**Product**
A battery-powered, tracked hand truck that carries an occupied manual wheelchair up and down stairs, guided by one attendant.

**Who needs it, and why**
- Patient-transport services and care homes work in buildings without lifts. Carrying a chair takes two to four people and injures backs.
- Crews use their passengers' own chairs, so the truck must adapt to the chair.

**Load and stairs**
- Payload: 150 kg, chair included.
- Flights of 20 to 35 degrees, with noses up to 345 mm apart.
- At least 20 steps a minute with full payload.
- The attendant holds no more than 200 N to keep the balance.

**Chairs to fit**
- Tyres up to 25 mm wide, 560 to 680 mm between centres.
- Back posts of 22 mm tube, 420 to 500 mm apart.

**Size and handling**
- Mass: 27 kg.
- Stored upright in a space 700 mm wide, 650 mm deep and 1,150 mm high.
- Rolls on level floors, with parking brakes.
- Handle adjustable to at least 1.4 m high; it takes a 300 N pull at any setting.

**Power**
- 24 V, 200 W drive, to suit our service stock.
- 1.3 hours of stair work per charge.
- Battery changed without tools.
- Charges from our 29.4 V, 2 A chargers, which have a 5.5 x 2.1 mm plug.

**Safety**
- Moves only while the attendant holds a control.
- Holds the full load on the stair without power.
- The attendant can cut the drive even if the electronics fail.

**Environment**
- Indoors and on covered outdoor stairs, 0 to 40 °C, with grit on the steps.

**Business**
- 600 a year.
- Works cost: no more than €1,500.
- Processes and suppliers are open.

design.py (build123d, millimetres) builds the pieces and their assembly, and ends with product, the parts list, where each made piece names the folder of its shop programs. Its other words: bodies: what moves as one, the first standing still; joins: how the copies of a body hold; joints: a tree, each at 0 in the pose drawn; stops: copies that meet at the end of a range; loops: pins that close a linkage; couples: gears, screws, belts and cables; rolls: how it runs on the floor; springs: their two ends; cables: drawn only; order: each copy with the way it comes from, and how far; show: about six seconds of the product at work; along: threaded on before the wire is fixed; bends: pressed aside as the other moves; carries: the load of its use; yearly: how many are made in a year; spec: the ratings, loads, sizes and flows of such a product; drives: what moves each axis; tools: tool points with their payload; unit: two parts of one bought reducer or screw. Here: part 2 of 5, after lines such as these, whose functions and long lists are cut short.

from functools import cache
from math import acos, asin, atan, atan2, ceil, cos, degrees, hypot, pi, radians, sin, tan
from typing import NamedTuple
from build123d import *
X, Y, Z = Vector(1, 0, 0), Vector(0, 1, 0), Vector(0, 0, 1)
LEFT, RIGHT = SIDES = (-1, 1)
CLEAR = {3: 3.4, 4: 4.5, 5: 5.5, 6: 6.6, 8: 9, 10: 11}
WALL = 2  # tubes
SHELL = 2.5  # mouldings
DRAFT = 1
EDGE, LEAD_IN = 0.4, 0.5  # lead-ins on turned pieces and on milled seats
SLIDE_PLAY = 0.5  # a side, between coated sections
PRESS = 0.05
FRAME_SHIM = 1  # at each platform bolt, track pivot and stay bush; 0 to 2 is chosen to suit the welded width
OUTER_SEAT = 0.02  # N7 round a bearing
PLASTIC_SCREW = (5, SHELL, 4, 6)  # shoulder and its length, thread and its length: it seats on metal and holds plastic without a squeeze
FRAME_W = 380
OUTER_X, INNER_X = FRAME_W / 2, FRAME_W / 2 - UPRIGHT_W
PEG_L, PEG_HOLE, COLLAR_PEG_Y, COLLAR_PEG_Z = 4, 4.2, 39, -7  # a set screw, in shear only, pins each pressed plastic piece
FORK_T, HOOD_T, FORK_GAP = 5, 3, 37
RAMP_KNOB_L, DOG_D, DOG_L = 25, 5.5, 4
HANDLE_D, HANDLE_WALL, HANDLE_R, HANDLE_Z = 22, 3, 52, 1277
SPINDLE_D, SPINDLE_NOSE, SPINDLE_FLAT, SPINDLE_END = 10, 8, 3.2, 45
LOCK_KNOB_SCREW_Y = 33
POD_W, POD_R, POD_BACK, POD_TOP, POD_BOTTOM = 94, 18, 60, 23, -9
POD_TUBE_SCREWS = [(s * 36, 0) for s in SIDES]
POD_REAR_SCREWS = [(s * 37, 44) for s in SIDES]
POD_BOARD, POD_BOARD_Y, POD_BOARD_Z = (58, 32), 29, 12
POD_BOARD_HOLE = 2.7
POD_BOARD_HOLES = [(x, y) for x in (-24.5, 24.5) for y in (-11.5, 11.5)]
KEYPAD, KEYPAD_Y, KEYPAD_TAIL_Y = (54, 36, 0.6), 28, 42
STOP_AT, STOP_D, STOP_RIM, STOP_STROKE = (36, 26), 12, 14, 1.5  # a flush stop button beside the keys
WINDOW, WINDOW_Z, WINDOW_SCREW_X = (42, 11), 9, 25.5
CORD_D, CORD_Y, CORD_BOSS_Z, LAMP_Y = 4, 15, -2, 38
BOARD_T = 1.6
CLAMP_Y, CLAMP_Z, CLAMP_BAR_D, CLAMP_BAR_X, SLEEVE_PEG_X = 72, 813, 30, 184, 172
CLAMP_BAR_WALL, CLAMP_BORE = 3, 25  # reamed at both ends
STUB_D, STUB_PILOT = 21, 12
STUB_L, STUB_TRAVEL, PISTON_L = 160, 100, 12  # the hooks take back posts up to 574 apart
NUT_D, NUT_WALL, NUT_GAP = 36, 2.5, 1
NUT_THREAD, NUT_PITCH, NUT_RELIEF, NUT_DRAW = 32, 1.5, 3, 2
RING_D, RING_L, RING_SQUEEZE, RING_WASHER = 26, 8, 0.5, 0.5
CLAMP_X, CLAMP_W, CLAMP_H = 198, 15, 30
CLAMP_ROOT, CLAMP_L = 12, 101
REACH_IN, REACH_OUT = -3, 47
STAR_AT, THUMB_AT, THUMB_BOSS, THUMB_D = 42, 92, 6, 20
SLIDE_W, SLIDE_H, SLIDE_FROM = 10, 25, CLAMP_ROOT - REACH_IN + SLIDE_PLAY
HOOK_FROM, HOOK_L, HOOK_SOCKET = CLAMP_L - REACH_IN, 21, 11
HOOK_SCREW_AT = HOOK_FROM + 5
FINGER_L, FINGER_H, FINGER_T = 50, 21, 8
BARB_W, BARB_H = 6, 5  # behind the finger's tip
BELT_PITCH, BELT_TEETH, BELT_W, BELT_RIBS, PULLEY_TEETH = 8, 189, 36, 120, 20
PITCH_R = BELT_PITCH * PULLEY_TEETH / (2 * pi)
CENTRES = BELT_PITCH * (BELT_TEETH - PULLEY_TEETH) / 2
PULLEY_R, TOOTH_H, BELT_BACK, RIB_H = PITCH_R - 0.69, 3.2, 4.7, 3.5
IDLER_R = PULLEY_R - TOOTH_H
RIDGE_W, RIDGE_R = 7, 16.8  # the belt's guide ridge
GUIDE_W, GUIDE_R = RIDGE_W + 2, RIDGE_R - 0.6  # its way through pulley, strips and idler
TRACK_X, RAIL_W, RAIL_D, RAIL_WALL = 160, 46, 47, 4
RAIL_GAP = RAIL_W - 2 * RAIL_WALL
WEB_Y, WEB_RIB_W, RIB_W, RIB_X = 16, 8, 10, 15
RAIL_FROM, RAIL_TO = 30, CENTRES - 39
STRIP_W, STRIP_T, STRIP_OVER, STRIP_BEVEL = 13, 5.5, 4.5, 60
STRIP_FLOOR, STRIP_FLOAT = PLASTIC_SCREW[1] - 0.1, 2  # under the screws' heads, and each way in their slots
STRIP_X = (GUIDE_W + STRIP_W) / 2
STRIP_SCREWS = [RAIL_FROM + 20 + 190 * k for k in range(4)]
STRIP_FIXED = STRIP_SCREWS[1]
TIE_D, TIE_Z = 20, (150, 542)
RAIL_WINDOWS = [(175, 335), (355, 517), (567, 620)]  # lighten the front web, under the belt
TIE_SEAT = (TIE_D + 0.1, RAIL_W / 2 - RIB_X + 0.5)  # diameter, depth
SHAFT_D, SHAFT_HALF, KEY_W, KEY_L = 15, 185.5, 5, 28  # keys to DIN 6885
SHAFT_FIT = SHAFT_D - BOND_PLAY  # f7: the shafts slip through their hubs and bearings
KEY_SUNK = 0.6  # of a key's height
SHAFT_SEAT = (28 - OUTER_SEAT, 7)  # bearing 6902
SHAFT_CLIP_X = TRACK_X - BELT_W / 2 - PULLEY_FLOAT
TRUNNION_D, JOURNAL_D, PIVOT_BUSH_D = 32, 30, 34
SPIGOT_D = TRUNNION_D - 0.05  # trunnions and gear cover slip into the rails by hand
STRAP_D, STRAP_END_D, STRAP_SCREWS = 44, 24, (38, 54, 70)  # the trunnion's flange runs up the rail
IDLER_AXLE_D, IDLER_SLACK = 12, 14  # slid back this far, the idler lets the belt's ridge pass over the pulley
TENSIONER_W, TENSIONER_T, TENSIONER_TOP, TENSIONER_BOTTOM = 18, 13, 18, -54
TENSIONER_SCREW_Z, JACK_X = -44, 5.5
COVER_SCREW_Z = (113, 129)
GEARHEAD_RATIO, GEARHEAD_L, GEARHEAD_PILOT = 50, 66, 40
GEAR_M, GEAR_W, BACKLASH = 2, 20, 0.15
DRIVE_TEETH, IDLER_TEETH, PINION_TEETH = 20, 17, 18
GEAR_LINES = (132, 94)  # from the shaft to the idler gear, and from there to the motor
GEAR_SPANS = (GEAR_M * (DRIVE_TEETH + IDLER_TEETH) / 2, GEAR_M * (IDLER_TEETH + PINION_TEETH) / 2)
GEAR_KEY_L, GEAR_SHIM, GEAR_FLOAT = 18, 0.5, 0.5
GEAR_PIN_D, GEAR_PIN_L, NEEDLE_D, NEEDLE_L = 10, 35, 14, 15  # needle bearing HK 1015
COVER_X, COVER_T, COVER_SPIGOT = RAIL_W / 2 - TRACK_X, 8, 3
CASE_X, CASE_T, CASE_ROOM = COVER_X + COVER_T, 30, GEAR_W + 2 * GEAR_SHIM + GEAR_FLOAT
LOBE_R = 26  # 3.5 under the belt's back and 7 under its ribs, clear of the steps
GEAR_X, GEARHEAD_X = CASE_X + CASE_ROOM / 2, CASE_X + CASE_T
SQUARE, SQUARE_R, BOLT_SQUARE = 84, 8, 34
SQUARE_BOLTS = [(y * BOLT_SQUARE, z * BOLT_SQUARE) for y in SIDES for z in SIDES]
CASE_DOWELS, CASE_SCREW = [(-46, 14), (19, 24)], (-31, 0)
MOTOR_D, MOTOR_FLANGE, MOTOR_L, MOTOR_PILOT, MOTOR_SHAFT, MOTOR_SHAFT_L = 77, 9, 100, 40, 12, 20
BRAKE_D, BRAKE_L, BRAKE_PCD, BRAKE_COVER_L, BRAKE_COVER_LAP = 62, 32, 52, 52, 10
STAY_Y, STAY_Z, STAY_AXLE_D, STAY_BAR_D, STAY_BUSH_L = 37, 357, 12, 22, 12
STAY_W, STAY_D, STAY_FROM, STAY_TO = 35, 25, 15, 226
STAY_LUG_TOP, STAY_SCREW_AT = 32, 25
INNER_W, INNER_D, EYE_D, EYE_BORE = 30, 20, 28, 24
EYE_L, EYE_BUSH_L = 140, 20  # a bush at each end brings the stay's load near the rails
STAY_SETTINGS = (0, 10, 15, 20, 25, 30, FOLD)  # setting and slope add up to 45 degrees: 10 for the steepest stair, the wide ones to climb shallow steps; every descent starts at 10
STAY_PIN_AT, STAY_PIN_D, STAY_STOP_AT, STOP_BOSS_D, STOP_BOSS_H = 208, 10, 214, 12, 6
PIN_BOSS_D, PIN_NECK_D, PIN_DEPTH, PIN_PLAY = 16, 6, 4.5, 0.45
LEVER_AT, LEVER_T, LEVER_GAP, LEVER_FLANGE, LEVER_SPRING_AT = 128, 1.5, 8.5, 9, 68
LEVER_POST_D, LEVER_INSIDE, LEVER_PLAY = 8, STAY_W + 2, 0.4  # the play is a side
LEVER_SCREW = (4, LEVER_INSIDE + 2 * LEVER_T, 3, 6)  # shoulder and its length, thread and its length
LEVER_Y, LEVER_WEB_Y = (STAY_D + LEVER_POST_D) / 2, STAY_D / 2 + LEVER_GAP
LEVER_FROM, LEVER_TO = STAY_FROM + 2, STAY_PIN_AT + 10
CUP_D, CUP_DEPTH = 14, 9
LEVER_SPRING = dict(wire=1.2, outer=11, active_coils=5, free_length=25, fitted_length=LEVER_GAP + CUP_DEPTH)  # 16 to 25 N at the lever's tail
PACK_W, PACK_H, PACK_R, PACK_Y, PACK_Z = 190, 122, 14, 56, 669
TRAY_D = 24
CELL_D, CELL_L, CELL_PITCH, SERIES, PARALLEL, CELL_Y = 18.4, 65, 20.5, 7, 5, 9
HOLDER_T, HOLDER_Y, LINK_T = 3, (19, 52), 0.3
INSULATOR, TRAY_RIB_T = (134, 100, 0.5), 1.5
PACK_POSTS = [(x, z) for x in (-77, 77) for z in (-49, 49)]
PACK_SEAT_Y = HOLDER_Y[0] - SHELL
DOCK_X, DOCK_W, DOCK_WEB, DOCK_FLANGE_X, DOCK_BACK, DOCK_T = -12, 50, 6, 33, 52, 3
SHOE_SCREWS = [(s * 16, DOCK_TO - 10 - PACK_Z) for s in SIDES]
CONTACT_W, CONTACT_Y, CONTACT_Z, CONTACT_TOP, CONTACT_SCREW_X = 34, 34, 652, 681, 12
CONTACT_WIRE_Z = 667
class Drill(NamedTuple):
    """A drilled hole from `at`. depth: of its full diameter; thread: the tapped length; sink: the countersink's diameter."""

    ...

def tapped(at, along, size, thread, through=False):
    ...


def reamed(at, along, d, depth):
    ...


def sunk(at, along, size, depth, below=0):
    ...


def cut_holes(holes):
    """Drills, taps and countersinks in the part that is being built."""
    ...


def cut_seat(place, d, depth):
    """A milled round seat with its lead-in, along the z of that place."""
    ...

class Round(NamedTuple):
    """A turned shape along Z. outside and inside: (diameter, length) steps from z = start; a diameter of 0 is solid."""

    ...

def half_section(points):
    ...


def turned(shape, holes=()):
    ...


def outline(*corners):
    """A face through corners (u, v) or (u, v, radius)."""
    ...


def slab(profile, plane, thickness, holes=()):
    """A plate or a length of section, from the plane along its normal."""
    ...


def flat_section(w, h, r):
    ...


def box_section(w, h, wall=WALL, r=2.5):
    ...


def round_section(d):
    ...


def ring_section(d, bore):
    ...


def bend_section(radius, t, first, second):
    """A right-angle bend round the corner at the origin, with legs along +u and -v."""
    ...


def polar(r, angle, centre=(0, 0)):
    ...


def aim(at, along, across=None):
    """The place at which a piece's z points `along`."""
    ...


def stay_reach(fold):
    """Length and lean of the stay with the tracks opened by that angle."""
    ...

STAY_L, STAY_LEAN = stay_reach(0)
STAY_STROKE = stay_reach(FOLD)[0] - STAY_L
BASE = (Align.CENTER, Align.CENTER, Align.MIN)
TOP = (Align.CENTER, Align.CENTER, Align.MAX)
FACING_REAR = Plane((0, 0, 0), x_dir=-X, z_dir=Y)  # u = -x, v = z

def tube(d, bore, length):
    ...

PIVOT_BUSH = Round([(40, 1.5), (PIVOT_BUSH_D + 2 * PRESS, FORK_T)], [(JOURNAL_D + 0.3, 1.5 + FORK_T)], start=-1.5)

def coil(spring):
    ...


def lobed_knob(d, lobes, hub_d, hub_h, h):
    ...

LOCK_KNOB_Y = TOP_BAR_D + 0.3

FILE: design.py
def make_lock_knob():
    with BuildPart() as part:
        add(lobed_knob(48, 7, 20, 15, 28))
        Cylinder(SPINDLE_D / 2 + 0.02, SPINDLE_END - LOCK_KNOB_Y + 0.5, align=BASE, mode=Mode.SUBTRACT)
        with Locations(aim((0, 0, LOCK_KNOB_SCREW_Y - LOCK_KNOB_Y), X)):
            Cylinder(2, 12, align=BASE, mode=Mode.SUBTRACT)
    return part.part


def studded(knob, d, length):
    with BuildPart() as part:
        add(knob)
        Cylinder(d / 2, length, align=TOP)
    return part.part


def make_ramp_knob():
    with BuildPart() as part:
        add(studded(lobed_knob(38, 5, 16, 4, 17), 8, RAMP_KNOB_L - DOG_L))
        Cylinder(DOG_D / 2, RAMP_KNOB_L, align=TOP)
    return part.part


# ---------------------------------------------------------------- pod

def is_sharp(edge, solid):
    first, second = (face.normal_at(edge @ 0.5) for face in solid.faces() if edge in face.edges())
    return first.dot(second) < 0.95


@cache
def pod_form(way, inset=0):
    """The upper (1) or lower (-1) half of the pod, solid; inset by the wall it gives the room inside."""
    r, front = POD_R - inset, -POD_R + inset
    if way > 0:
        side = outline((front, 0), (front + 0.3, 10 - inset / 2, 16 - inset), (-4 + inset / 2, POD_TOP - inset, 6 - inset), (POD_BACK + 5, POD_TOP - inset), (POD_BACK + 5, 0))
    else:
        side = outline((front, 0), (front + 0.3, -r, r - 1), (11 - inset / 2, -r, 12 - inset), (20 - inset / 2, POD_BOTTOM + inset, 6 + inset), (POD_BACK + 5, POD_BOTTOM + inset), (POD_BACK + 5, 0))
    w = POD_W / 2 - inset
    plan = outline((-w, -POD_R - 5), (w, -POD_R - 5), (w, POD_BACK - inset, 10 - inset), (-w, POD_BACK - inset, 10 - inset))
    with BuildPart() as part:
        extrude(Plane((0, 0, 0), x_dir=X * way, z_dir=Z * way) * plan, POD_TOP + 1, taper=DRAFT)
        extrude(Plane.YZ * side, POD_W, both=True, mode=Mode.INTERSECT)
        if not inset:
            fillet([edge for edge in part.edges() if abs(edge.center().Z) > 0.1 and is_sharp(edge, part.part)], 2)
    return part.part


def boss(at, d, start, end):
    """A drafted boss or core pin, d across at its free end, which lies at z = end."""
    root = d / 2 + abs(end - start) * tan(radians(0.75 * DRAFT))
    return aim((*at, start), Z if end > start else -Z) * Solid.make_cone(root, d / 2, abs(end - start))


POD_POSTS = [(x, POD_BOARD_Y + y) for x, y in POD_BOARD_HOLES]
POD_CEILING, POD_FLOOR = POD_TOP - SHELL, POD_BOTTOM + SHELL
POD_INSERT_Z = HANDLE_D / 2


def pod_window():
    """The display's window and screw holes, which a slide forms."""
    with BuildPart() as part:
        with BuildSketch(FACING_REAR.offset(POD_BACK - SHELL - 0.5)), Locations((0, WINDOW_Z)):
            RectangleRounded(*WINDOW, 1)
            with GridLocations(2 * WINDOW_SCREW_X, 0, 2, 1):
                Circle(1.25)
        extrude(amount=SHELL + 0.5)
    return part.part


def pod_top_ways():
    """For the keypad's tail and the stop switch."""
    with BuildPart() as part:
        with BuildSketch(Plane.XY.offset(POD_CEILING)):
            with Locations((0, KEYPAD_TAIL_Y)):
                SlotOverall(14, 2.5)
            with Locations(STOP_AT):
                Circle(STOP_D / 2 + 0.1)
        extrude(amount=SHELL - KEYPAD[2])
    return part.part


def make_pod_top():
    with BuildPart() as part:
        add(pod_form(1))
        add(pod_form(1, SHELL), mode=Mode.SUBTRACT)
        for at in POD_TUBE_SCREWS + POD_REAR_SCREWS:
            add(boss(at, 7.5, POD_CEILING + 0.5, POD_INSERT_Z))
            add(boss(at, 3.2, POD_INSERT_Z, POD_CEILING - 0.5), mode=Mode.SUBTRACT)
            with Locations((*at, POD_INSERT_Z)):
                Cylinder(2, 4, align=BASE, mode=Mode.SUBTRACT)
        for at in POD_POSTS:
            add(boss(at, 5, POD_CEILING + 0.5, POD_BOARD_Z + BOARD_T))
            add(boss(at, 1.7, POD_BOARD_Z + BOARD_T, POD_CEILING - 0.5), mode=Mode.SUBTRACT)
        Cylinder(HANDLE_D / 2, POD_W + 1, rotation=(0, 90, 0), mode=Mode.SUBTRACT)
        with BuildSketch(Plane.XY.offset(POD_TOP)):
            with Locations((0, KEYPAD_Y)):
                RectangleRounded(KEYPAD[0] + 0.6, KEYPAD[1] + 0.6, 4.3)
            with Locations(STOP_AT):
                Circle(STOP_RIM / 2 + 0.3)
        extrude(amount=-KEYPAD[2], mode=Mode.SUBTRACT)
        add([pod_top_ways(), pod_window()], mode=Mode.SUBTRACT)
    return part.part


def pod_bottom_holes():
    """Screw holes and the ways for the cord and the lamp, as the cavity's pins form them."""
    pins = [boss(at, CLEAR[3], -POD_R - 1, -HANDLE_D / 2 + 0.5) for at in POD_TUBE_SCREWS]
    pins += [boss(at, CLEAR[3], POD_BOTTOM - 1, POD_INSERT_Z) for at in POD_REAR_SCREWS]
    return pins + [boss((0, CORD_Y), CORD_D + 0.1, -POD_R, CORD_BOSS_Z), boss((0, LAMP_Y), 5, POD_BOTTOM - 1, POD_FLOOR + 2)]


def make_pod_bottom():
    with BuildPart() as part:
        add(pod_form(-1))
        add(pod_form(-1, SHELL), mode=Mode.SUBTRACT)
        for at in POD_TUBE_SCREWS:
            add(boss(at, 7, -POD_R + 1.5, -HANDLE_D / 2))
        for at in POD_REAR_SCREWS:
            add(boss(at, 7, POD_FLOOR - 0.5, POD_INSERT_Z))
        add([boss((0, CORD_Y), 7.5, -POD_R, CORD_BOSS_Z) & pod_form(-1, SHELL / 2), boss((0, LAMP_Y), 8.5, POD_FLOOR - 0.5, POD_FLOOR + 2)])
        Cylinder(HANDLE_D / 2, POD_W + 1, rotation=(0, 90, 0), mode=Mode.SUBTRACT)
        add(pod_bottom_holes(), mode=Mode.SUBTRACT)
    return part.part


def make_keypad():
    with BuildPart() as part:
        with BuildSketch():
            RectangleRounded(*KEYPAD[:2], 4)
        extrude(amount=KEYPAD[2])
        with GridLocations(17, 0, 3, 1):
            Cone(7.5, 6, KEYPAD[2] + 0.6, align=BASE)  # up, speed, down
    return part.part


def make_stop_switch():
    """From the face that it is screwed to."""
    with BuildPart() as part:
        Cone(STOP_RIM / 2, STOP_RIM / 2 - 1, 1.2, align=BASE)
        Cylinder(STOP_D / 2, 20, align=TOP)
        Cylinder(4.53, 3.5 + STOP_STROKE, align=TOP, mode=Mode.SUBTRACT)
        Cylinder(4.03, 1.2, align=BASE, mode=Mode.SUBTRACT)
    return part.part


def make_stop_button():
    with BuildPart() as part:
        Cylinder(4.5, 3.5, align=TOP)
        Cylinder(4, 1.5, align=BASE)
    return part.part


def make_display():
    with BuildPart() as part:
        Box(2 * WINDOW_SCREW_X + 6, WINDOW[1] + 4, 8, align=TOP)
        with BuildSketch():
            RectangleRounded(WINDOW[0] - 0.6, WINDOW[1] - 0.6, 1)
        extrude(amount=1.5)
        with GridLocations(2 * WINDOW_SCREW_X, 0, 2, 1):
            Cylinder(0.85, 6, align=TOP, mode=Mode.SUBTRACT)
    return part.part


def make_lamp():
    with BuildPart() as part:
        Cylinder(2.5, 8.6, align=BASE)
        fillet(part.edges().sort_by(Axis.Z)[-1], 2.4)
        Cylinder(2.9, 1, align=BASE)
        with GridLocations(2.5, 0, 2, 1):
            Box(0.5, 0.5, 4, align=TOP)
    return part.part


def bare_board(size, holes):
    """holes: the places of each diameter."""
    with BuildPart() as part:
        with BuildSketch():
            Rectangle(*size)
            for d, places in holes.items():
                with Locations(*places):
                    Circle(d / 2, mode=Mode.SUBTRACT)
        extrude(amount=BOARD_T)
    return part.part


def make_pod_board():
    return bare_board(POD_BOARD, {POD_BOARD_HOLE: POD_BOARD_HOLES})


# ---------------------------------------------------------------- clamps; an arm points along -y from its pivot

SLEEVE_L, SLEEVE_OUT = STUB_L - PISTON_L - STUB_TRAVEL, CLAMP_X - CLAMP_BAR_X
RING_TO = -NUT_GAP - NUT_WALL - RING_WASHER
RING_FROM, SLEEVE_TO = RING_TO - RING_L + RING_SQUEEZE, -NUT_GAP - NUT_WALL - NUT_DRAW
CLAMP_SLEEVE = Round([(CLAMP_BORE + PRESS, SLEEVE_L - SLEEVE_OUT), (NUT_THREAD, SLEEVE_OUT + SLEEVE_TO)], [(STUB_D + 0.3, SLEEVE_L + RING_FROM), (RING_D, SLEEVE_TO - RING_FROM)], start=-SLEEVE_L)
NUT_L = SLEEVE_OUT - NUT_GAP
CLAMP_NUT = Round([(NUT_D, NUT_L)], [(NUT_THREAD, NUT_L - NUT_RELIEF - NUT_WALL), (NUT_THREAD + 0.4, NUT_RELIEF), (STUB_D + 0.4, NUT_WALL)], start=-SLEEVE_OUT)
CLAMP_STUB = Round([(CLAMP_BORE - 0.3, PISTON_L), (STUB_D, STUB_L - PISTON_L), (STUB_PILOT - 0.05, 5)], start=-STUB_L)
SLEEVE_HOLES = [Drill(((CLAMP_BORE + PRESS) / 2, 0, SLEEVE_PEG_X - CLAMP_X), -X, PEG_HOLE, WALL + 1)]
STUB_HOLES = [tapped((0, 0, 5), -Z, 5, 13)]


def make_clamp_sleeve():
    return turned(CLAMP_SLEEVE, SLEEVE_HOLES)


def make_clamp_nut():
    """Hand-tight, it squeezes the rubber ring onto the stub, which then holds 600 N and 6 N m."""
    return turned(CLAMP_NUT)


def make_friction_ring():
    """Squeezed, it swells into its bore."""
    return tube(RING_D, STUB_D - 0.4, RING_L)


def make_clamp_stub():
    return turned(CLAMP_STUB, STUB_HOLES)


def clamp_head_section():
    r = CLAMP_H / 2
    with BuildSketch() as sketch:
        Circle(r)
        Rectangle(CLAMP_ROOT, CLAMP_H, align=(Align.MAX, Align.CENTER))
        with Locations((-CLAMP_ROOT, 0)):
            Rectangle(r, CLAMP_H, align=(Align.MAX, Align.CENTER), mode=Mode.SUBTRACT)
    return sketch.sketch


CLAMP_HEAD_HOLES = [Drill((-CLAMP_W / 2, 0, 0), X, STUB_PILOT, 6), Drill((-CLAMP_W / 2, 0, 0), X, CLEAR[5], CLAMP_W)]


def make_clamp_head():
    return slab(clamp_head_section(), Plane.YZ.offset(-CLAMP_W / 2), CLAMP_W, CLAMP_HEAD_HOLES)


def clamp_slot():
    with BuildSketch() as sketch, Locations((-STAR_AT - (REACH_IN + REACH_OUT) / 2, 0)):
        SlotCenterToCenter(REACH_OUT - REACH_IN - 0.6, CLEAR[6])
    return sketch.sketch


CLAMP_ARM_HOLES = [Drill((-CLAMP_W / 2, -THUMB_AT, 0), X, CLEAR[8], WALL + 1)]


def make_clamp_arm():
    with BuildPart() as part:
        extrude(FACING_REAR.offset(-CLAMP_L) * box_section(CLAMP_W, CLAMP_H), CLAMP_L - CLAMP_ROOT, dir=Y)
        extrude(Plane.YZ * clamp_slot(), CLAMP_W, mode=Mode.SUBTRACT)
        cut_holes(CLAMP_ARM_HOLES)
    return part.part


THUMB_BOSS_D = 14
THUMB_BOSS_HOLES = [tapped((0, 0, THUMB_BOSS), -Z, 8, THUMB_BOSS, through=True)]


def make_thumb_boss():
    with BuildPart() as part:
        Cylinder(THUMB_BOSS_D / 2, THUMB_BOSS, align=BASE)
        cut_holes(THUMB_BOSS_HOLES)
    return part.part


SLIDE_TO, SLIDE_R = HOOK_FROM + HOOK_SOCKET, 2
SLIDE_HOLES = [tapped((SLIDE_W / 2, -at, 0), -X, size, SLIDE_W, through=True) for at, size in ((STAR_AT, 6), (HOOK_SCREW_AT, 4))]


def make_clamp_slide():
    with BuildPart() as part:
        with BuildSketch(FACING_REAR.offset(-SLIDE_TO)):
            RectangleRounded(SLIDE_W, SLIDE_H, SLIDE_R)
        extrude(amount=SLIDE_TO - SLIDE_FROM)
        cut_holes(SLIDE_HOLES)
    return part.part


def hook_faces():
    """Seen from the arm: the finger with the boss, the boss, and its socket."""
    with BuildSketch() as head:
        RectangleRounded(CLAMP_W, CLAMP_H - 2, 2.5)
    w, h, f, tip = CLAMP_W / 2, CLAMP_H / 2 - 1, FINGER_H / 2, FINGER_L - CLAMP_W / 2
    finger = outline((-w, -h, 2.5), (w + 1, -h, 2.5), (w + 9, -f, 6), (tip, -f, 3), (tip, f, 3), (w + 9, f, 6), (w + 1, h, 2.5), (-w, h, 2.5))
    with BuildSketch() as socket:
        RectangleRounded(SLIDE_W + 0.2, SLIDE_H + 0.2, SLIDE_R + 0.1)
    return finger, head.sketch, socket.sketch


HOOK_HOLES = [Drill((-CLAMP_W / 2, HOOK_FROM - HOOK_SCREW_AT, 0), X, CLEAR[4], 4)]


BARB_AT = FINGER_L - CLAMP_W / 2 - BARB_W


def make_clamp_hook():
    """The chair's tube lies between the boss and the barb, and between the finger and the thumb knob."""
    finger, head, socket = hook_faces()
    with BuildPart() as part:
        extrude(FACING_REAR.offset(-HOOK_L) * finger, FINGER_T + BARB_H, dir=Y)
        with Locations((-BARB_AT, FINGER_T - HOOK_L, 0)):
            Box(FINGER_L, BARB_H, CLAMP_H, align=(Align.MIN, Align.MIN, Align.CENTER), mode=Mode.SUBTRACT)
        extrude(FACING_REAR * head, HOOK_L - FINGER_T, dir=-Y)
        extrude(FACING_REAR * socket, HOOK_SOCKET, dir=-Y, mode=Mode.SUBTRACT)
        cut_holes(HOOK_HOLES)
    return part.part


def make_thumb_knob():
    with BuildPart() as part:
        revolve(Plane.XZ * outline((0, 0), (7, 0), (6, 7, 3), (THUMB_D / 2, 9, 1.5), (THUMB_D / 2, 17, 3), (0, 17)), Axis.Z)
    return part.part


# ---------------------------------------------------------------- tracks

def rail_section():
    """Two side walls and two webs, with ribs for the screws."""
    with BuildSketch() as sketch:
        with GridLocations(RAIL_W - RAIL_WALL, 0, 2, 1):
            RectangleRounded(RAIL_WALL, RAIL_D, 1)
        Rectangle(RAIL_GAP, 2 * WEB_Y)
        Rectangle(RAIL_GAP, 2 * (WEB_Y - WALL), mode=Mode.SUBTRACT)
        with GridLocations(RAIL_GAP / 2 + RIB_X, 0, 2, 1):
            Rectangle(RAIL_GAP / 2 - RIB_X, RIB_W)
        with GridLocations(2 * STRIP_X, WEB_Y + TIE_D / 2 + 0.05, 2, 2):
            Rectangle(WEB_RIB_W, WEB_Y - TIE_D / 2 - 0.05)
    return sketch.sketch


def rail_side_outline():
    with BuildSketch() as sketch, Locations((0, CENTRES / 2)):
        SlotCenterToCenter(CENTRES, RAIL_D, rotation=90)
    return sketch.sketch


def idler_slot():
    with BuildSketch() as sketch, Locations((0, CENTRES + 2 - (IDLER_SLACK + 2) / 2)):
        SlotCenterToCenter(IDLER_SLACK + 2, IDLER_AXLE_D + 0.2, rotation=90)
    return sketch.sketch


def rail_mouths():
    """Where the webs give way to the pulley and the idler."""
    w = RAIL_GAP / 2
    return [outline((-w, end), (w, end), (w, root, 7), (-w, root, 7)) for root, end in ((RAIL_FROM, -RAIL_D), (RAIL_TO, CENTRES + RAIL_D))]


def rail_windows():
    w = RAIL_GAP / 2
    return [outline((-w, start, 7), (w, start, 7), (w, end, 7), (-w, end, 7)) for start, end in RAIL_WINDOWS]


def rail_holes(side):
    inner, wall, rib = -side * RAIL_W / 2, RAIL_W / 2 - RIB_X, WEB_Y - TIE_D / 2
    holes = [Drill((-side * STRIP_X, -WEB_Y, z), Y, CLEAR[5], rib) for z in TIE_Z]
    holes += [tapped((-side * STRIP_X, WEB_Y, z), -Y, 5, rib, through=True) for z in TIE_Z]
    holes += [tapped((s * STRIP_X, WEB_Y, z), -Y, 4, rib, through=True) for s in SIDES for z in STRIP_SCREWS]
    holes += [tapped((s * RAIL_W / 2, 0, CENTRES + TENSIONER_SCREW_Z), -X * s, 5, wall, through=True) for s in SIDES]
    holes += [tapped((-inner, 0, z), -X * side, 5, wall, through=True) for z in STRAP_SCREWS]
    if side == LEFT:
        holes += [tapped((inner, 0, z), X * side, 6, wall, through=True) for z in COVER_SCREW_Z]
    return holes


def track_rail(side):
    with BuildPart() as part:
        extrude(Plane.XY.offset(-RAIL_D / 2) * rail_section(), CENTRES + RAIL_D)
        extrude(Plane.YZ * rail_side_outline(), RAIL_W, both=True, mode=Mode.INTERSECT)
        for mouth in rail_mouths():
            extrude(Plane.XZ * mouth, RAIL_D, both=True, mode=Mode.SUBTRACT)
        for window in rail_windows():
            extrude(Plane.XZ.offset(RIB_W / 2 + 1) * window, RAIL_D / 2, dir=-Y, mode=Mode.SUBTRACT)
        extrude(Plane.YZ * idler_slot(), RAIL_W, both=True, mode=Mode.SUBTRACT)
        for s in SIDES:
            cut_seat(aim((s * RAIL_W / 2, 0, 0), -X * s), TRUNNION_D, RAIL_WALL)
        for z in TIE_Z:
            cut_seat(aim((-side * RAIL_W / 2, 0, z), X * side), *TIE_SEAT)
        cut_holes(rail_holes(side))
    return part.part


def make_track_rail_left():
    return track_rail(LEFT)


def make_track_rail_right():
    return track_rail(RIGHT)


STRIP_FROM, STRIP_TO = RAIL_FROM - STRIP_OVER, RAIL_TO + STRIP_OVER
STRIP_WAYS = [  # width, place, depth: for the screws' heads, their shoulders, and the tips of the tie screws
    *((2 * PLASTIC_SCREW[0] - 0.5, z, STRIP_T - STRIP_FLOOR) for z in STRIP_SCREWS),
    *((PLASTIC_SCREW[0] + 0.2, z, STRIP_T) for z in STRIP_SCREWS),
    *((6, z, STRIP_T) for z in TIE_Z),
]


def strip_way(w, z):
    """Round at the fixed point; elsewhere a slot, in which the strip grows and shrinks."""
    with BuildSketch(FACING_REAR.offset(STRIP_T)) as sketch, Locations((0, z)):
        if z == STRIP_FIXED:
            Circle(w / 2)
        else:
            SlotCenterToCenter(2 * STRIP_FLOAT, w, rotation=90)
    return sketch.sketch


def make_slide_strip():
    """Of HDPE. Two on each rail carry the belt's teeth, which ride up their bevelled ends, and guide its ridge."""
    run = STRIP_T / 2 * tan(radians(STRIP_BEVEL))
    side = outline((0, STRIP_FROM - run), (STRIP_T, STRIP_FROM + run), (STRIP_T, STRIP_TO - run), (0, STRIP_TO + run))
    with BuildPart() as part:
        extrude(Plane.YZ * side, STRIP_W / 2, both=True)
        for w, z, depth in STRIP_WAYS:
            extrude(strip_way(w, z), depth, dir=-Y, mode=Mode.SUBTRACT)
    return part.part


TIE_HALF, TIE_WALL, STAY_TIE_WALL = TRACK_X + RIB_X, 2, 5
TIE_SCREW_X = TRACK_X - STRIP_X
TIE_HOLES = [Drill((s * TIE_SCREW_X, -TIE_D / 2, 0), Y, 5.2, TIE_D) for s in SIDES]


def tie(wall):
    return slab(ring_section(TIE_D, TIE_D - 2 * wall), Plane.YZ.offset(-TIE_HALF), 2 * TIE_HALF, TIE_HOLES)


def make_track_tie():
    return tie(TIE_WALL)


def make_stay_tie():
    """The stay's eye pushes on the upper tie with 3.8 kN at most: 260 MPa."""
    return tie(STAY_TIE_WALL)


def belt_point(run, r):
    """The (y, z) that lies `run` along the pitch line from under the pulley, at radius r."""
    quarter = pi * PITCH_R / 2
    run = (run + quarter) % (BELT_PITCH * BELT_TEETH)
    far, run = divmod(run, 2 * quarter + CENTRES)
    y, z = polar(r, 180 + degrees(run / PITCH_R)) if run < 2 * quarter else (r, run - 2 * quarter)
    return (-y, CENTRES - z) if far else (y, z)

def make_belt():
    rib_pitch, back = BELT_PITCH * BELT_TEETH / BELT_RIBS, PULLEY_R + BELT_BACK
    rib = ((-4.2, back), (-2.4, back + RIB_H), (2.4, back + RIB_H), (4.2, back))
    tooth = ((-2.5, PULLEY_R + 0.04), (-1.2, IDLER_R + 0.03), (1.2, IDLER_R + 0.03), (2.5, PULLEY_R + 0.04))
    with BuildPart() as part:
        with BuildSketch(Plane.YZ):
            Polygon(*[belt_point(k * rib_pitch + run, r) for k in range(BELT_RIBS) for run, r in rib], align=None)
            Polygon(*[belt_point(k * BELT_PITCH + run, r) for k in range(BELT_TEETH) for run, r in tooth], align=None, mode=Mode.SUBTRACT)
        extrude(amount=BELT_W / 2, both=True)
        with BuildSketch(Plane.YZ), Locations((0, CENTRES / 2)):
            SlotCenterToCenter(CENTRES, PULLEY_R + back, rotation=90)
            SlotCenterToCenter(CENTRES, 2 * RIDGE_R, rotation=90, mode=Mode.SUBTRACT)
        extrude(amount=RIDGE_W / 2, both=True)
    return part.part


def grooved(r):
    """The rim of a pulley or idler, with the way for the belt's ridge."""
    land = (2 * r, (BELT_W - GUIDE_W) / 2)
    return [land, (2 * GUIDE_R, GUIDE_W), land]


def pulley_section():
    with BuildSketch() as sketch:
        Circle(PULLEY_R)
        with PolarLocations(PULLEY_R + 0.5, PULLEY_TEETH):
            SlotOverall(2 * (TOOTH_H + 0.8), 5.3, mode=Mode.SUBTRACT)
    return sketch.sketch


def keyway_depth(bore, key):
    """From the axis to the roof of a hub's keyway, to DIN 6885."""
    return bore / 2 + {4: 1.8, 5: 2.3}[key]


def cut_keyway(bore, key, start, end):
    with Locations((0, 0, start)):
        Box(keyway_depth(bore, key), key, end - start, align=(Align.MIN, Align.CENTER, Align.MIN), mode=Mode.SUBTRACT)


HUB_BORE = SHAFT_D  # H7
PULLEY_HUB = Round(grooved(PULLEY_R), [(HUB_BORE, BELT_W)], start=-BELT_W / 2)


def cut_bore(shape):
    bore = shape.side(inner=True)
    revolve(half_section([(0, bore[0][1]), *bore, (0, bore[-1][1])]), Axis.Z, mode=Mode.SUBTRACT)


def make_drive_pulley():
    with BuildPart() as part:
        extrude(pulley_section(), BELT_W / 2, both=True)
        extrude(ring_section(3 * PULLEY_R, 2 * GUIDE_R), GUIDE_W / 2, both=True, mode=Mode.SUBTRACT)
        cut_bore(PULLEY_HUB)
        cut_keyway(SHAFT_D, KEY_W, -BELT_W / 2, BELT_W / 2)
    return part.part


def key_seat(d, key, length, at):
    """The keyseat in a shaft along Z, on its +X side."""
    with BuildSketch(Plane.YZ.offset(d / 2 - KEY_SUNK * key)) as sketch, Locations((0, at)):
        SlotOverall(length, key, rotation=90)
    return sketch.sketch


CLIP_GROOVE = (14.3, 1.1)  # DIN 471, 15 mm
SHAFT_END = (SHAFT_FIT, SHAFT_HALF - SHAFT_CLIP_X)
DRIVE_SHAFT = Round([SHAFT_END, CLIP_GROOVE, (SHAFT_FIT, 2 * (SHAFT_CLIP_X - CLIP_GROOVE[1])), CLIP_GROOVE, SHAFT_END], start=-SHAFT_HALF)
SHAFT_KEYS = [(KEY_L, -TRACK_X), (KEY_L, TRACK_X), (GEAR_KEY_L, GEAR_X)]  # length, place


def make_drive_shaft():
    with BuildPart() as part:
        add(turned(DRIVE_SHAFT))
        for length, at in SHAFT_KEYS:
            extrude(key_seat(SHAFT_D, KEY_W, length, at), KEY_W, mode=Mode.SUBTRACT)
    return part.part


TRUNNION_FLANGE = OUTER_X + PIVOT_BUSH.start - FRAME_SHIM - 0.1 - TRACK_X - RAIL_W / 2
JOURNAL_L = FRAME_SHIM - PIVOT_BUSH.start + FORK_T
TRUNNION_SEAT = (SHAFT_SEAT[0] + OUTER_SEAT / 2, SHAFT_SEAT[1])  # M7: steel closes a bearing more than aluminium does
STRAP_FACE = RAIL_WALL + TRUNNION_FLANGE
TRUNNION_L, TRUNNION_RELIEF = STRAP_FACE + JOURNAL_L, (23, 1)
TRUNNION_HOLES = [sunk((z, 0, STRAP_FACE), -Z, 5, TRUNNION_FLANGE) for z in STRAP_SCREWS]


def strap_outline():
    r, end, reach = STRAP_D / 2, STRAP_END_D / 2, STRAP_SCREWS[-1]
    return outline((-r, -r, r - 0.5), (STRAP_SCREWS[0], -r, 30), (reach + end, -end, 10), (reach + end, end, 10), (STRAP_SCREWS[0], r, 30), (-r, r, r - 0.5))


def make_trunnion():
    """Holds the shaft's end bearing, and is the pivot of the fold. Its strap takes the pivot's 1.9 kN, and the prying, to where the rail is a closed box."""
    with BuildPart() as part:
        Cylinder(SPIGOT_D / 2, RAIL_WALL, align=BASE)
        extrude(Plane.XY.offset(RAIL_WALL) * strap_outline(), TRUNNION_FLANGE, dir=Z)
        with Locations((0, 0, STRAP_FACE)):
            Cylinder(JOURNAL_D / 2, JOURNAL_L, align=BASE)
        ends = part.edges().filter_by(GeomType.CIRCLE).group_by(Axis.Z)
        chamfer(ends[0] + ends[-1], EDGE)
        cut_seat(Location(), *TRUNNION_SEAT)
        Cylinder(TRUNNION_RELIEF[0] / 2, TRUNNION_SEAT[1] + TRUNNION_RELIEF[1], align=BASE, mode=Mode.SUBTRACT)
        cut_holes(TRUNNION_HOLES)
    return part.part


IDLER = Round(grooved(IDLER_R), [(28 - OUTER_SEAT, 8), (23, BELT_W - 16), (28 - OUTER_SEAT, 8)], start=-BELT_W / 2)
IDLER_AXLE_HALF = RAIL_W / 2 + TENSIONER_T - SHELL - 0.3
IDLER_AXLE = Round([(IDLER_AXLE_D - 0.04, 2 * IDLER_AXLE_HALF)], start=-IDLER_AXLE_HALF)
IDLER_AXLE_HOLES = [tapped((IDLER_AXLE_D / 2, 0, s * (RAIL_W / 2 + JACK_X)), -X, 5, IDLER_AXLE_D, through=True) for s in SIDES]
IDLER_SPACER = (16, 13, BELT_W - 16)


def make_idler():
    return turned(IDLER)


def make_idler_axle():
    return turned(IDLER_AXLE, IDLER_AXLE_HOLES)


def make_idler_spacer():
    return tube(*IDLER_SPACER)


TENSIONER_HOLES = [Drill((0, TENSIONER_TOP, JACK_X), -Y, CLEAR[5], 8)]


def tensioner_screw_way():
    return [boss((0, TENSIONER_SCREW_Z), CLEAR[5], TENSIONER_T, 0), boss((0, TENSIONER_SCREW_Z), 9.2, TENSIONER_T, 4)]


def make_tensioner(holes=TENSIONER_HOLES):
    """Lies on the rail's side; its jack screw draws the idler axle up."""
    w = TENSIONER_W / 2
    with BuildPart() as part:
        extrude(outline((-w, TENSIONER_BOTTOM, 8), (w, TENSIONER_BOTTOM, 8), (w, TENSIONER_TOP, 4), (-w, TENSIONER_TOP, 4)), TENSIONER_T, taper=DRAFT)
        fillet(part.edges().group_by(Axis.Z)[-1], 1.5)
        w -= SHELL
        extrude(outline((-w, TENSIONER_SCREW_Z + 7.5, 1.5), (w, TENSIONER_SCREW_Z + 7.5, 1.5), (w, TENSIONER_TOP - 4, 1.5), (-w, TENSIONER_TOP - 4, 1.5)), TENSIONER_T - SHELL, taper=DRAFT, mode=Mode.SUBTRACT)
        add(tensioner_screw_way(), mode=Mode.SUBTRACT)
        cut_holes(holes)
    return part.part


# ---------------------------------------------------------------- gearbox

GEAR_PIN_AT = polar(GEAR_SPANS[0], GEAR_LINES[0])
MOTOR_Y, MOTOR_Z = polar(GEAR_SPANS[1], GEAR_LINES[1], GEAR_PIN_AT)


def spur_teeth(teeth):
    """20 degree involute teeth; one stands on +X."""
    r, pressure, step = GEAR_M * teeth / 2, radians(20), 360 / teeth
    base, root, tip = r * cos(pressure), r - 1.25 * GEAR_M, r + GEAR_M
    involute = lambda angle: tan(angle) - angle
    half = lambda radius: degrees((pi * GEAR_M - 2 * BACKLASH) / 4 / r + involute(pressure) - involute(acos(min(base / radius, 1))))
    radii = [root + (tip - root) * k / 5 for k in range(6)]
    with BuildSketch() as sketch:
        with BuildLine():
            for at in (k * step for k in range(teeth)):
                up, down = [polar(p, at - half(p)) for p in radii], [polar(p, at + half(p)) for p in radii[::-1]]
                Spline(*up)
                ThreePointArc(up[-1], polar(tip, at), down[0])
                Spline(*down)
                ThreePointArc(down[-1], polar(root, at + step / 2), polar(root, at + step - half(root)))
        make_face()
    return sketch.sketch


def gear_blank(teeth, bore):
    return Round([(GEAR_M * (teeth + 2), GEAR_W)], [(bore, GEAR_W)], start=-GEAR_W / 2)


DRIVE_GEAR, IDLER_GEAR, PINION = gear_blank(DRIVE_TEETH, HUB_BORE), gear_blank(IDLER_TEETH, NEEDLE_D - OUTER_SEAT), gear_blank(PINION_TEETH, HUB_BORE)


def spur_gear(blank, teeth, keyed=True):
    """Case-hardened; at 33 N m its roots bear 140 MPa and its flanks 1000."""
    with BuildPart() as part:
        add(turned(blank))
        extrude(spur_teeth(teeth), GEAR_W, both=True, mode=Mode.INTERSECT)
        if keyed:
            cut_keyway(SHAFT_D, KEY_W, -GEAR_W / 2, GEAR_W / 2)
    return part.part


def make_drive_gear():
    return spur_gear(DRIVE_GEAR, DRIVE_TEETH)


def make_idler_gear():
    return spur_gear(IDLER_GEAR, IDLER_TEETH, keyed=False)


def make_pinion():
    return spur_gear(PINION, PINION_TEETH)


def case_corners(ear=False):
    """The gear case seen along the shaft; the cover has an ear for the screws into the rail."""
    front, rear, bottom, top = MOTOR_Y - SQUARE / 2, MOTOR_Y + SQUARE / 2, MOTOR_Z - SQUARE / 2, MOTOR_Z + SQUARE / 2
    slope = asin(LOBE_R / hypot(front, bottom)) + atan(bottom / -front)
    heel = (LOBE_R, bottom - (LOBE_R - front) * tan(slope), LOBE_R)
    head = [(rear, COVER_SCREW_Z[1] + 9, 8), (-rear, COVER_SCREW_Z[1] + 9, 8), (-rear, top, 8)] if ear else [(rear, top, SQUARE_R)]
    return [(front, bottom, SQUARE_R), heel, (LOBE_R, bottom + 12, 20), (rear, MOTOR_Z, 30), *head, (front, top, SQUARE_R)]


def case_pockets():
    """The rooms of the drive gear and the idler gear, and a cross between the bolts for the pinion and the grease."""
    long, short = SQUARE - 10, 2 * BOLT_SQUARE - 20
    rounds = [Pos(*at) * round_section(blank.step(0)[0] + 2) for blank, at in ((DRIVE_GEAR, (0, 0)), (IDLER_GEAR, GEAR_PIN_AT))]
    return rounds + [Pos(MOTOR_Y, MOTOR_Z) * flat_section(w, h, 8) for w, h in ((long, short), (short, long))]


CASE_BOLTS = [(MOTOR_Y + y, MOTOR_Z + z) for y, z in SQUARE_BOLTS]
CASE_HOLES = [
    *(Drill((0, y, z), X, CLEAR[6], CASE_T) for y, z in CASE_BOLTS),
    tapped((0, *CASE_SCREW), X, 5, 11),
    *(reamed((0, y, z), X, 4, 8) for y, z in CASE_DOWELS),
    reamed((CASE_ROOM, *GEAR_PIN_AT), X, GEAR_PIN_D - 0.02, CASE_T - CASE_ROOM + 2),
]
SHOULDER_D = 24  # behind a bearing's outer ring


def make_gear_case():
    with BuildPart() as part:
        extrude(Plane.YZ * outline(*case_corners()), CASE_T)
        for pocket in case_pockets():
            extrude(Plane.YZ * pocket, CASE_ROOM, mode=Mode.SUBTRACT)
        cut_seat(aim((CASE_ROOM, 0, 0), X), *SHAFT_SEAT)
        cut_seat(aim((CASE_T, MOTOR_Y, MOTOR_Z), -X), GEARHEAD_PILOT, CASE_T - CASE_ROOM)
        with Locations(Plane.YZ):
            Cylinder(SHOULDER_D / 2, CASE_T, align=BASE, mode=Mode.SUBTRACT)
        cut_holes(CASE_HOLES)
    return part.part


COVER_HOLES = [
    *(sunk((0, y, z), X, 6, COVER_T) for y, z in CASE_BOLTS),
    sunk((0, *CASE_SCREW), X, 5, COVER_T),
    *(Drill((0, 0, z), X, CLEAR[6], COVER_T) for z in COVER_SCREW_Z),
    *(reamed((COVER_T, y, z), -X, 4.02, COVER_T + 2) for y, z in CASE_DOWELS),
    reamed((COVER_T, *GEAR_PIN_AT), -X, GEAR_PIN_D + 0.03, COVER_T + 2),
]
COVER_SEATS = [(0, 0), (MOTOR_Y, MOTOR_Z)]


def make_gear_cover():
    """Dowelled to the case, metal to metal; flange sealant and the sealed bearings keep the grease in."""
    with BuildPart() as part:
        extrude(Plane.YZ * outline(*case_corners(ear=True)), COVER_T)
        with Locations(Plane.YZ):
            Cylinder(SPIGOT_D / 2, COVER_SPIGOT, align=TOP)
        for at in COVER_SEATS:
            place = aim((COVER_T, *at), -X)
            cut_seat(place, *SHAFT_SEAT)
            with Locations(place):
                Cylinder(SHOULDER_D / 2, COVER_T + COVER_SPIGOT, align=BASE, mode=Mode.SUBTRACT)
        cut_holes(COVER_HOLES)
    return part.part


# The gearhead lies along Z from its output face.
GEARHEAD_ROOM = (12, 44)  # of its planets
OUTPUT_SHOULDER, OUTPUT_END = GEAR_X + GEAR_W / 2 - GEARHEAD_X, -CASE_T - SHAFT_SEAT[1]
GEARHEAD_THREADS = [((*at, z), way, 14) for at in SQUARE_BOLTS for z, way in ((0, Z), (GEARHEAD_L, -Z))]
MOTOR_KEY, MOTOR_KEY_L = 4, 12


def make_gearhead_case():
    front, rear = GEARHEAD_ROOM
    with BuildPart() as part:
        extrude(flat_section(SQUARE, SQUARE, SQUARE_R), GEARHEAD_L)
        chamfer(part.edges().filter_by(Plane.XY), 0.6)
        Cylinder(GEARHEAD_PILOT / 2 - 0.02, 5, align=TOP)
        bore = Round([], [(20.06, 5 + front), (62, rear - front), (24.06, GEARHEAD_L - rear - 2.5), (MOTOR_PILOT, 2.5)], start=-5)
        cut_bore(bore)
        for at, way, depth in GEARHEAD_THREADS:
            with Locations(aim(at, way)):
                Cylinder(3, depth, align=BASE, mode=Mode.SUBTRACT)
    return part.part


def make_gearhead_output():
    front, rear = GEARHEAD_ROOM
    with BuildPart() as part:
        add(turned(Round([(SHAFT_FIT, SHAFT_SEAT[1] + OUTPUT_SHOULDER + CASE_T), (20, front + 0.1 - OUTPUT_SHOULDER), (60, rear - front - 2.2)], start=OUTPUT_END)))
        extrude(key_seat(SHAFT_D, KEY_W, GEAR_KEY_L, GEAR_X - GEARHEAD_X), KEY_W, mode=Mode.SUBTRACT)
    return part.part


def make_gearhead_input():
    """The sun gear's hub, keyed for the motor's shaft."""
    start, end, floor = GEARHEAD_ROOM[1] - 2, GEARHEAD_L - 3, GEARHEAD_L - MOTOR_SHAFT_L - 1
    with BuildPart() as part:
        add(turned(Round([(30, 1.9), (24, end - start - 1.9)], [(0, floor - start), (MOTOR_SHAFT + 0.03, end - floor)], start)))
        cut_keyway(MOTOR_SHAFT, MOTOR_KEY, floor, end)
    return part.part


# The motor lies along Z from its flange.
BRAKE_SCREWS = [polar(BRAKE_PCD / 2, 60 + 120 * k) for k in range(3)]  # clear of the tilt sensor's lead
BRAKE_COVER_BORE = MOTOR_D - 2 * SHELL
BRAKE_COVER_SCREWS = (80, 200, 320)
GLAND, GLAND_AT, GLAND_L = polar(MOTOR_D / 2 + 4.5, 30), MOTOR_L - 12, 14
MOTOR_SEAMS = (MOTOR_FLANGE + 3, MOTOR_L - BRAKE_COVER_LAP - 6)  # between its barrel and end bells
MOTOR_KEY_AT = (-MOTOR_SHAFT_L + 1 + MOTOR_KEY_L / 2, MOTOR_L + 1 + MOTOR_KEY_L / 2)  # for the gearhead and the brake


def make_motor_stator():
    spigot = MOTOR_L - BRAKE_COVER_LAP
    with BuildPart() as part:
        with BuildSketch():
            RectangleRounded(SQUARE, SQUARE, SQUARE_R)
            with Locations(*SQUARE_BOLTS):
                Circle(CLEAR[6] / 2, mode=Mode.SUBTRACT)
        extrude(amount=MOTOR_FLANGE)
        Cylinder(MOTOR_PILOT / 2 - 0.02, 2, align=TOP)
        Cylinder(MOTOR_D / 2, spigot, align=BASE)
        for z in MOTOR_SEAMS:
            extrude(Plane.XY.offset(z) * ring_section(MOTOR_D + 1, MOTOR_D - 1), 0.8, mode=Mode.SUBTRACT)
        Cylinder(BRAKE_COVER_BORE / 2 - 0.3, MOTOR_L, align=BASE)
        with Locations((*GLAND, GLAND_AT)):
            Cylinder(6.5, GLAND_L, align=TOP)
        with Locations((0, 0, 14)):
            Cylinder(20, 66, align=BASE, mode=Mode.SUBTRACT)
        Cylinder(MOTOR_SHAFT / 2 + 0.03, 2 * MOTOR_L, mode=Mode.SUBTRACT)
        with Locations(*[(*at, MOTOR_L) for at in BRAKE_SCREWS]):
            Cylinder(2, 10, align=TOP, mode=Mode.SUBTRACT)
        for turn in BRAKE_COVER_SCREWS:
            with Locations(aim((*polar(MOTOR_D / 2, turn), spigot + 5), (*polar(1, turn), 0))):
                Cylinder(1.5, 10, align=TOP, mode=Mode.SUBTRACT)
    return part.part


def make_motor_rotor():
    with BuildPart() as part:
        with Locations((0, 0, -MOTOR_SHAFT_L)):
            Cylinder(MOTOR_SHAFT / 2, MOTOR_SHAFT_L + MOTOR_L + 14, align=BASE)
        with Locations((0, 0, 14.1)):
            Cylinder(19.5, 65.8, align=BASE)
        for at in MOTOR_KEY_AT:
            extrude(key_seat(MOTOR_SHAFT, MOTOR_KEY, MOTOR_KEY_L, at), MOTOR_KEY, mode=Mode.SUBTRACT)
    return part.part


def make_brake_magnet():
    with BuildPart() as part:
        extrude(ring_section(BRAKE_D, 22), BRAKE_L)
        with Locations((0, 0, 3)):
            Cylinder(22, 6.2, align=BASE, mode=Mode.SUBTRACT)
        with Locations(*BRAKE_SCREWS):
            Cylinder(CLEAR[4] / 2, BRAKE_L, align=BASE, mode=Mode.SUBTRACT)
    return part.part


def make_brake_disc():
    with BuildPart() as part:
        extrude(Plane.XY.offset(1) * ring_section(20, MOTOR_SHAFT), 12)
        extrude(Plane.XY.offset(3.1) * ring_section(43, MOTOR_SHAFT), 6)
        cut_keyway(MOTOR_SHAFT, MOTOR_KEY, 0, BRAKE_L)
    return part.part


BRAKE_LEAD_AT, BRAKE_VENTS = 26, ((57, 20), (80, 13))  # turn, place
BRAKE_COVER_HOLES = [
    *(Drill((*polar(MOTOR_D / 2, turn), 5), Vector(*polar(-1, turn)), CLEAR[3], SHELL + 1) for turn in BRAKE_COVER_SCREWS),
    *(Drill((*polar(MOTOR_D / 2, turn), z), Vector(*polar(-1, turn)), 3, SHELL + 1) for turn, z in BRAKE_VENTS),
    Drill((MOTOR_D / 2, 0, BRAKE_LEAD_AT), -X, 7, SHELL + 2),
]


def make_brake_cover(holes=BRAKE_COVER_HOLES):
    r, lean = MOTOR_D / 2, BRAKE_COVER_L * tan(radians(DRAFT))
    with BuildPart() as part:
        revolve(Plane.XZ * outline((r, 0), (r - lean, BRAKE_COVER_L, 6), (0, BRAKE_COVER_L), (0, BRAKE_COVER_L - SHELL), (r - lean - SHELL, BRAKE_COVER_L - SHELL, 3.5), (r - SHELL, 0)), Axis.Z)
        cut_holes(holes)
    return part.part


def make_tilt_sensor():
    """From the brake cover's inner face, to which it is glued; it reads the tracks' lean."""
    with BuildPart() as part:
        Box(16, 16, BOARD_T, align=TOP)
        Box(4, 4, BOARD_T + 1, align=TOP)
    return part.part


# ---------------------------------------------------------------- stay; it rises along Z from its axle

STAY_AXLE_HOLES = [tapped((s * OUTER_X, 0, 0), -X * s, 8, 16) for s in SIDES]
STAY_BAR_HALF, STAY_BAR_WALL, STAY_BAR_SEAT = INNER_X - FRAME_SHIM - STAY_BUSH_L - 0.3, 4, 15
STAY_BAR_HOLES = [reamed((s * STAY_BAR_HALF, 0, 0), -X * s, STAY_BAR_SEAT, 17) for s in SIDES]
STAY_BUSH = Round([(STAY_BAR_SEAT + 2 * PRESS, 15), (25, STAY_BUSH_L)], [(STAY_AXLE_D + 0.3, 15 + STAY_BUSH_L)], start=-15)
EYE_BUSH = Round([(EYE_BORE + 2 * PRESS, EYE_BUSH_L)], [(TIE_D + 0.3, EYE_BUSH_L)], start=-EYE_BUSH_L / 2)
EYE_BUSH_X = (EYE_L - EYE_BUSH_L) / 2


def make_stay_axle():
    with BuildPart() as part:
        Cylinder(STAY_AXLE_D / 2, FRAME_W, rotation=(0, 90, 0))
        cut_holes(STAY_AXLE_HOLES)
    return part.part


def make_stay_bar():
    return slab(ring_section(STAY_BAR_D, STAY_BAR_D - 2 * STAY_BAR_WALL), Plane.YZ.offset(-STAY_BAR_HALF), 2 * STAY_BAR_HALF, STAY_BAR_HOLES)


def make_stay_bush():
    return turned(STAY_BUSH)


STAY_LUG_HOLES = [tapped((0, -INNER_D / 2, STAY_SCREW_AT), Y, 6, 8), tapped((INNER_W / 2, 0, STAY_SCREW_AT), -X, 6, 8)]
STAY_LUG_FROM = 7
LUG_SHIFT = (SLIDE_PLAY, -SLIDE_PLAY, 0)  # it lies against the two walls that are screwed to it


def make_stay_lug():
    with BuildPart() as part:
        with BuildSketch(Plane.XY.offset(STAY_LUG_FROM)):
            RectangleRounded(INNER_W, INNER_D, 1)
        extrude(amount=STAY_LUG_TOP - STAY_LUG_FROM)
        with Locations((0, SLIDE_PLAY, 0)):
            Cylinder(STAY_BAR_D / 2, 2 * INNER_W, rotation=(0, 90, 0), mode=Mode.SUBTRACT)
        cut_holes(STAY_LUG_HOLES)
    return part.part


STAY_OUTER_HOLES = [
    Drill((SLIDE_PLAY, -STAY_D / 2, STAY_SCREW_AT), Y, CLEAR[6], WALL + 1),
    Drill((STAY_W / 2, -SLIDE_PLAY, STAY_SCREW_AT), -X, CLEAR[6], WALL + 1),
    reamed((0, STAY_D / 2, STAY_PIN_AT), -Y, STAY_PIN_D, WALL + 2),
    Drill((0, -STAY_D / 2, STAY_STOP_AT), Y, CLEAR[5], WALL + 1),
]


def make_stay_outer():
    return slab(box_section(STAY_W, STAY_D), Plane.XY.offset(STAY_FROM), STAY_TO - STAY_FROM, STAY_OUTER_HOLES)


STOP_BOSS_HOLES = [tapped((0, 0, STOP_BOSS_H), -Z, 5, STOP_BOSS_H, through=True)]


def make_stop_boss():
    with BuildPart() as part:
        Cylinder(STOP_BOSS_D / 2, STOP_BOSS_H, align=BASE)
        cut_holes(STOP_BOSS_HOLES)
    return part.part


PIN_BOSS_HOLES = [reamed((0, 0, LEVER_GAP), -Z, STAY_PIN_D, LEVER_GAP + 2)]


def make_pin_boss():
    """Guides the pin and takes its 3.8 kN; the lever rests on its face."""
    with BuildPart() as part:
        Cylinder(PIN_BOSS_D / 2, LEVER_GAP, align=BASE)
        cut_holes(PIN_BOSS_HOLES)
    return part.part


STAY_INNER_TO = STAY_L - EYE_D / 2 + 4
STAY_INNER_HOLES = [Drill((0, INNER_D / 2, STAY_PIN_AT - stay_reach(fold)[0] + STAY_L), -Y, STAY_PIN_D + 0.5, WALL + 1) for fold in STAY_SETTINGS]


def stay_slot():
    with BuildSketch() as sketch, Locations((0, STAY_STOP_AT - STAY_STROKE / 2)):
        SlotCenterToCenter(STAY_STROKE - 1.5, 6.5, rotation=90)
    return sketch.sketch


def make_stay_inner():
    with BuildPart() as part:
        extrude(Plane.XY.offset(STAY_LUG_TOP) * box_section(INNER_W, INNER_D), STAY_INNER_TO - STAY_LUG_TOP)
        with Locations((0, 0, STAY_L)):
            Cylinder(EYE_D / 2, 2 * INNER_W, rotation=(0, 90, 0), mode=Mode.SUBTRACT)
        extrude(Plane.XZ * stay_slot(), INNER_D, mode=Mode.SUBTRACT)
        cut_holes(STAY_INNER_HOLES)
    return part.part


STAY_EYE = (EYE_D, EYE_BORE - 1, EYE_L)  # the tube, before it is reamed
LEVER_POST = (LEVER_POST_D, LEVER_SCREW[0] + 0.4, LEVER_INSIDE - 2 * LEVER_PLAY)
PIN_TIP = INNER_D / 2 - PIN_DEPTH
STAY_PIN = Round([(STAY_PIN_D - 0.08, LEVER_WEB_Y - PIN_PLAY - PIN_TIP), (PIN_NECK_D, LEVER_T + 2 * PIN_PLAY), (5, 0.8), (PIN_NECK_D, 1.5)], start=PIN_TIP)
SPRING_CUP = Round([(CUP_D, LEVER_T), (CUP_D + 2, CUP_DEPTH)], [(LEVER_SPRING["outer"] + 0.6, CUP_DEPTH), (0, LEVER_T)])
EYE_HOLES = [
    *(reamed((0, 0, (1 + s) * EYE_L / 2), -Z * s, EYE_BORE, EYE_BUSH_L + 2) for s in SIDES),
    *(tapped((EYE_D / 2, 0, EYE_L / 2 + s * EYE_BUSH_X), -X, 4, WALL, through=True) for s in SIDES),
]
EYE_BUSH_HOLES = [Drill((EYE_BORE / 2 + PRESS, 0, 0), -X, PEG_HOLE, WALL + 1)]


def make_stay_eye():
    return slab(ring_section(*STAY_EYE[:2]), Plane.XY, EYE_L, EYE_HOLES)


def make_eye_bush():
    return turned(EYE_BUSH, EYE_BUSH_HOLES)


def make_lever_post():
    return tube(*LEVER_POST)


def make_stay_pin():
    """Its neck lies loose in the lever, which only lifts it."""
    return turned(STAY_PIN)


def make_spring_cup():
    return turned(SPRING_CUP)


LEVER_BACK = LEVER_WEB_Y + LEVER_T
LEVER_KNEE = LEVER_BACK - 2 * LEVER_T
LEVER_HOLES = [Drill((-LEVER_INSIDE / 2 - LEVER_T, LEVER_Y, LEVER_AT), X, LEVER_SCREW[0] + 0.2, LEVER_INSIDE + 2 * LEVER_T)]


def lever_flange_outline():
    edge = LEVER_BACK - LEVER_FLANGE
    with BuildSketch() as sketch:
        add(outline((LEVER_KNEE, LEVER_FROM), (LEVER_KNEE, LEVER_TO), (edge, LEVER_TO, 3), (edge, LEVER_FROM, 3)))
        with Locations((LEVER_Y, LEVER_AT)):
            Circle(6.5)
        with Locations((LEVER_KNEE, LEVER_AT)):
            Rectangle(20, 20, align=(Align.MIN, Align.CENTER), mode=Mode.SUBTRACT)
    return sketch.sketch


def lever_web_holes():
    """With u along the stay: the slot for the pin's neck and the cup's seat."""
    with BuildSketch() as sketch:
        with Locations((STAY_PIN_AT, 0)):
            SlotCenterToCenter(1.5, PIN_NECK_D + 0.5)
        with Locations((LEVER_SPRING_AT, 0)):
            Circle(CUP_D / 2 + 0.05)
    return sketch.sketch


LEVER_WEB = Plane((0, LEVER_WEB_Y, 0), x_dir=Z, z_dir=Y)


def make_stay_lever():
    """Squeezed against the stay, it lifts the pin out of the inner tube."""
    half = LEVER_INSIDE / 2 + LEVER_T
    with BuildPart() as part:
        corner = Plane((-half, LEVER_BACK, LEVER_FROM))
        extrude(corner * bend_section(LEVER_T, LEVER_T, half, 3 * LEVER_T), LEVER_TO - LEVER_FROM)
        extrude(Plane.YZ.offset(-half) * lever_flange_outline(), LEVER_T, dir=X)
        mirror(about=Plane.YZ)
        extrude(LEVER_WEB * lever_web_holes(), LEVER_T, dir=Y, mode=Mode.SUBTRACT)
        cut_holes(LEVER_HOLES)
    return part.part


def make_lever_spring():
    return coil(LEVER_SPRING)


# ---------------------------------------------------------------- battery; its shells are drawn with Z to the rear and Y down

PACK_CONTACT_SCREWS = [(s * CONTACT_SCREW_X, CONTACT_WIRE_Z - PACK_Z) for s in SIDES]
PACK_WIRE_HOLE = 10
CELL_COLUMNS = [(k - (SERIES - 1) / 2) * CELL_PITCH for k in range(SERIES)]
CELL_ROWS = [(k - (PARALLEL - 1) / 2) * CELL_PITCH for k in range(PARALLEL)]
LINK_Z = (CELL_Y + CELL_L, CELL_Y - LINK_T)
INSULATOR_Z = (LINK_Z[0] + LINK_T, LINK_Z[1] - INSULATOR[2])
PACK_JACK = Drill((-PACK_W / 2, 0, TRAY_D + 12), X, 8, SHELL + 1)


def tray_holes():
    """Screw wells, the shoe's screw holes and the wire way, as the cavity's pins form them."""
    pins = [boss(at, CLEAR[4], 0, HOLDER_Y[0]) for at in PACK_POSTS] + [boss(at, 8.6, 0, PACK_SEAT_Y) for at in PACK_POSTS]
    pins += [boss((DOCK_X + x, -z), d, 0, SHELL) for d, places in ((PLASTIC_SCREW[0] + 0.5, SHOE_SCREWS), (CLEAR[4], PACK_CONTACT_SCREWS)) for x, z in places]
    return pins + [boss((DOCK_X, PACK_Z - CONTACT_WIRE_Z), PACK_WIRE_HOLE, 0, SHELL)]
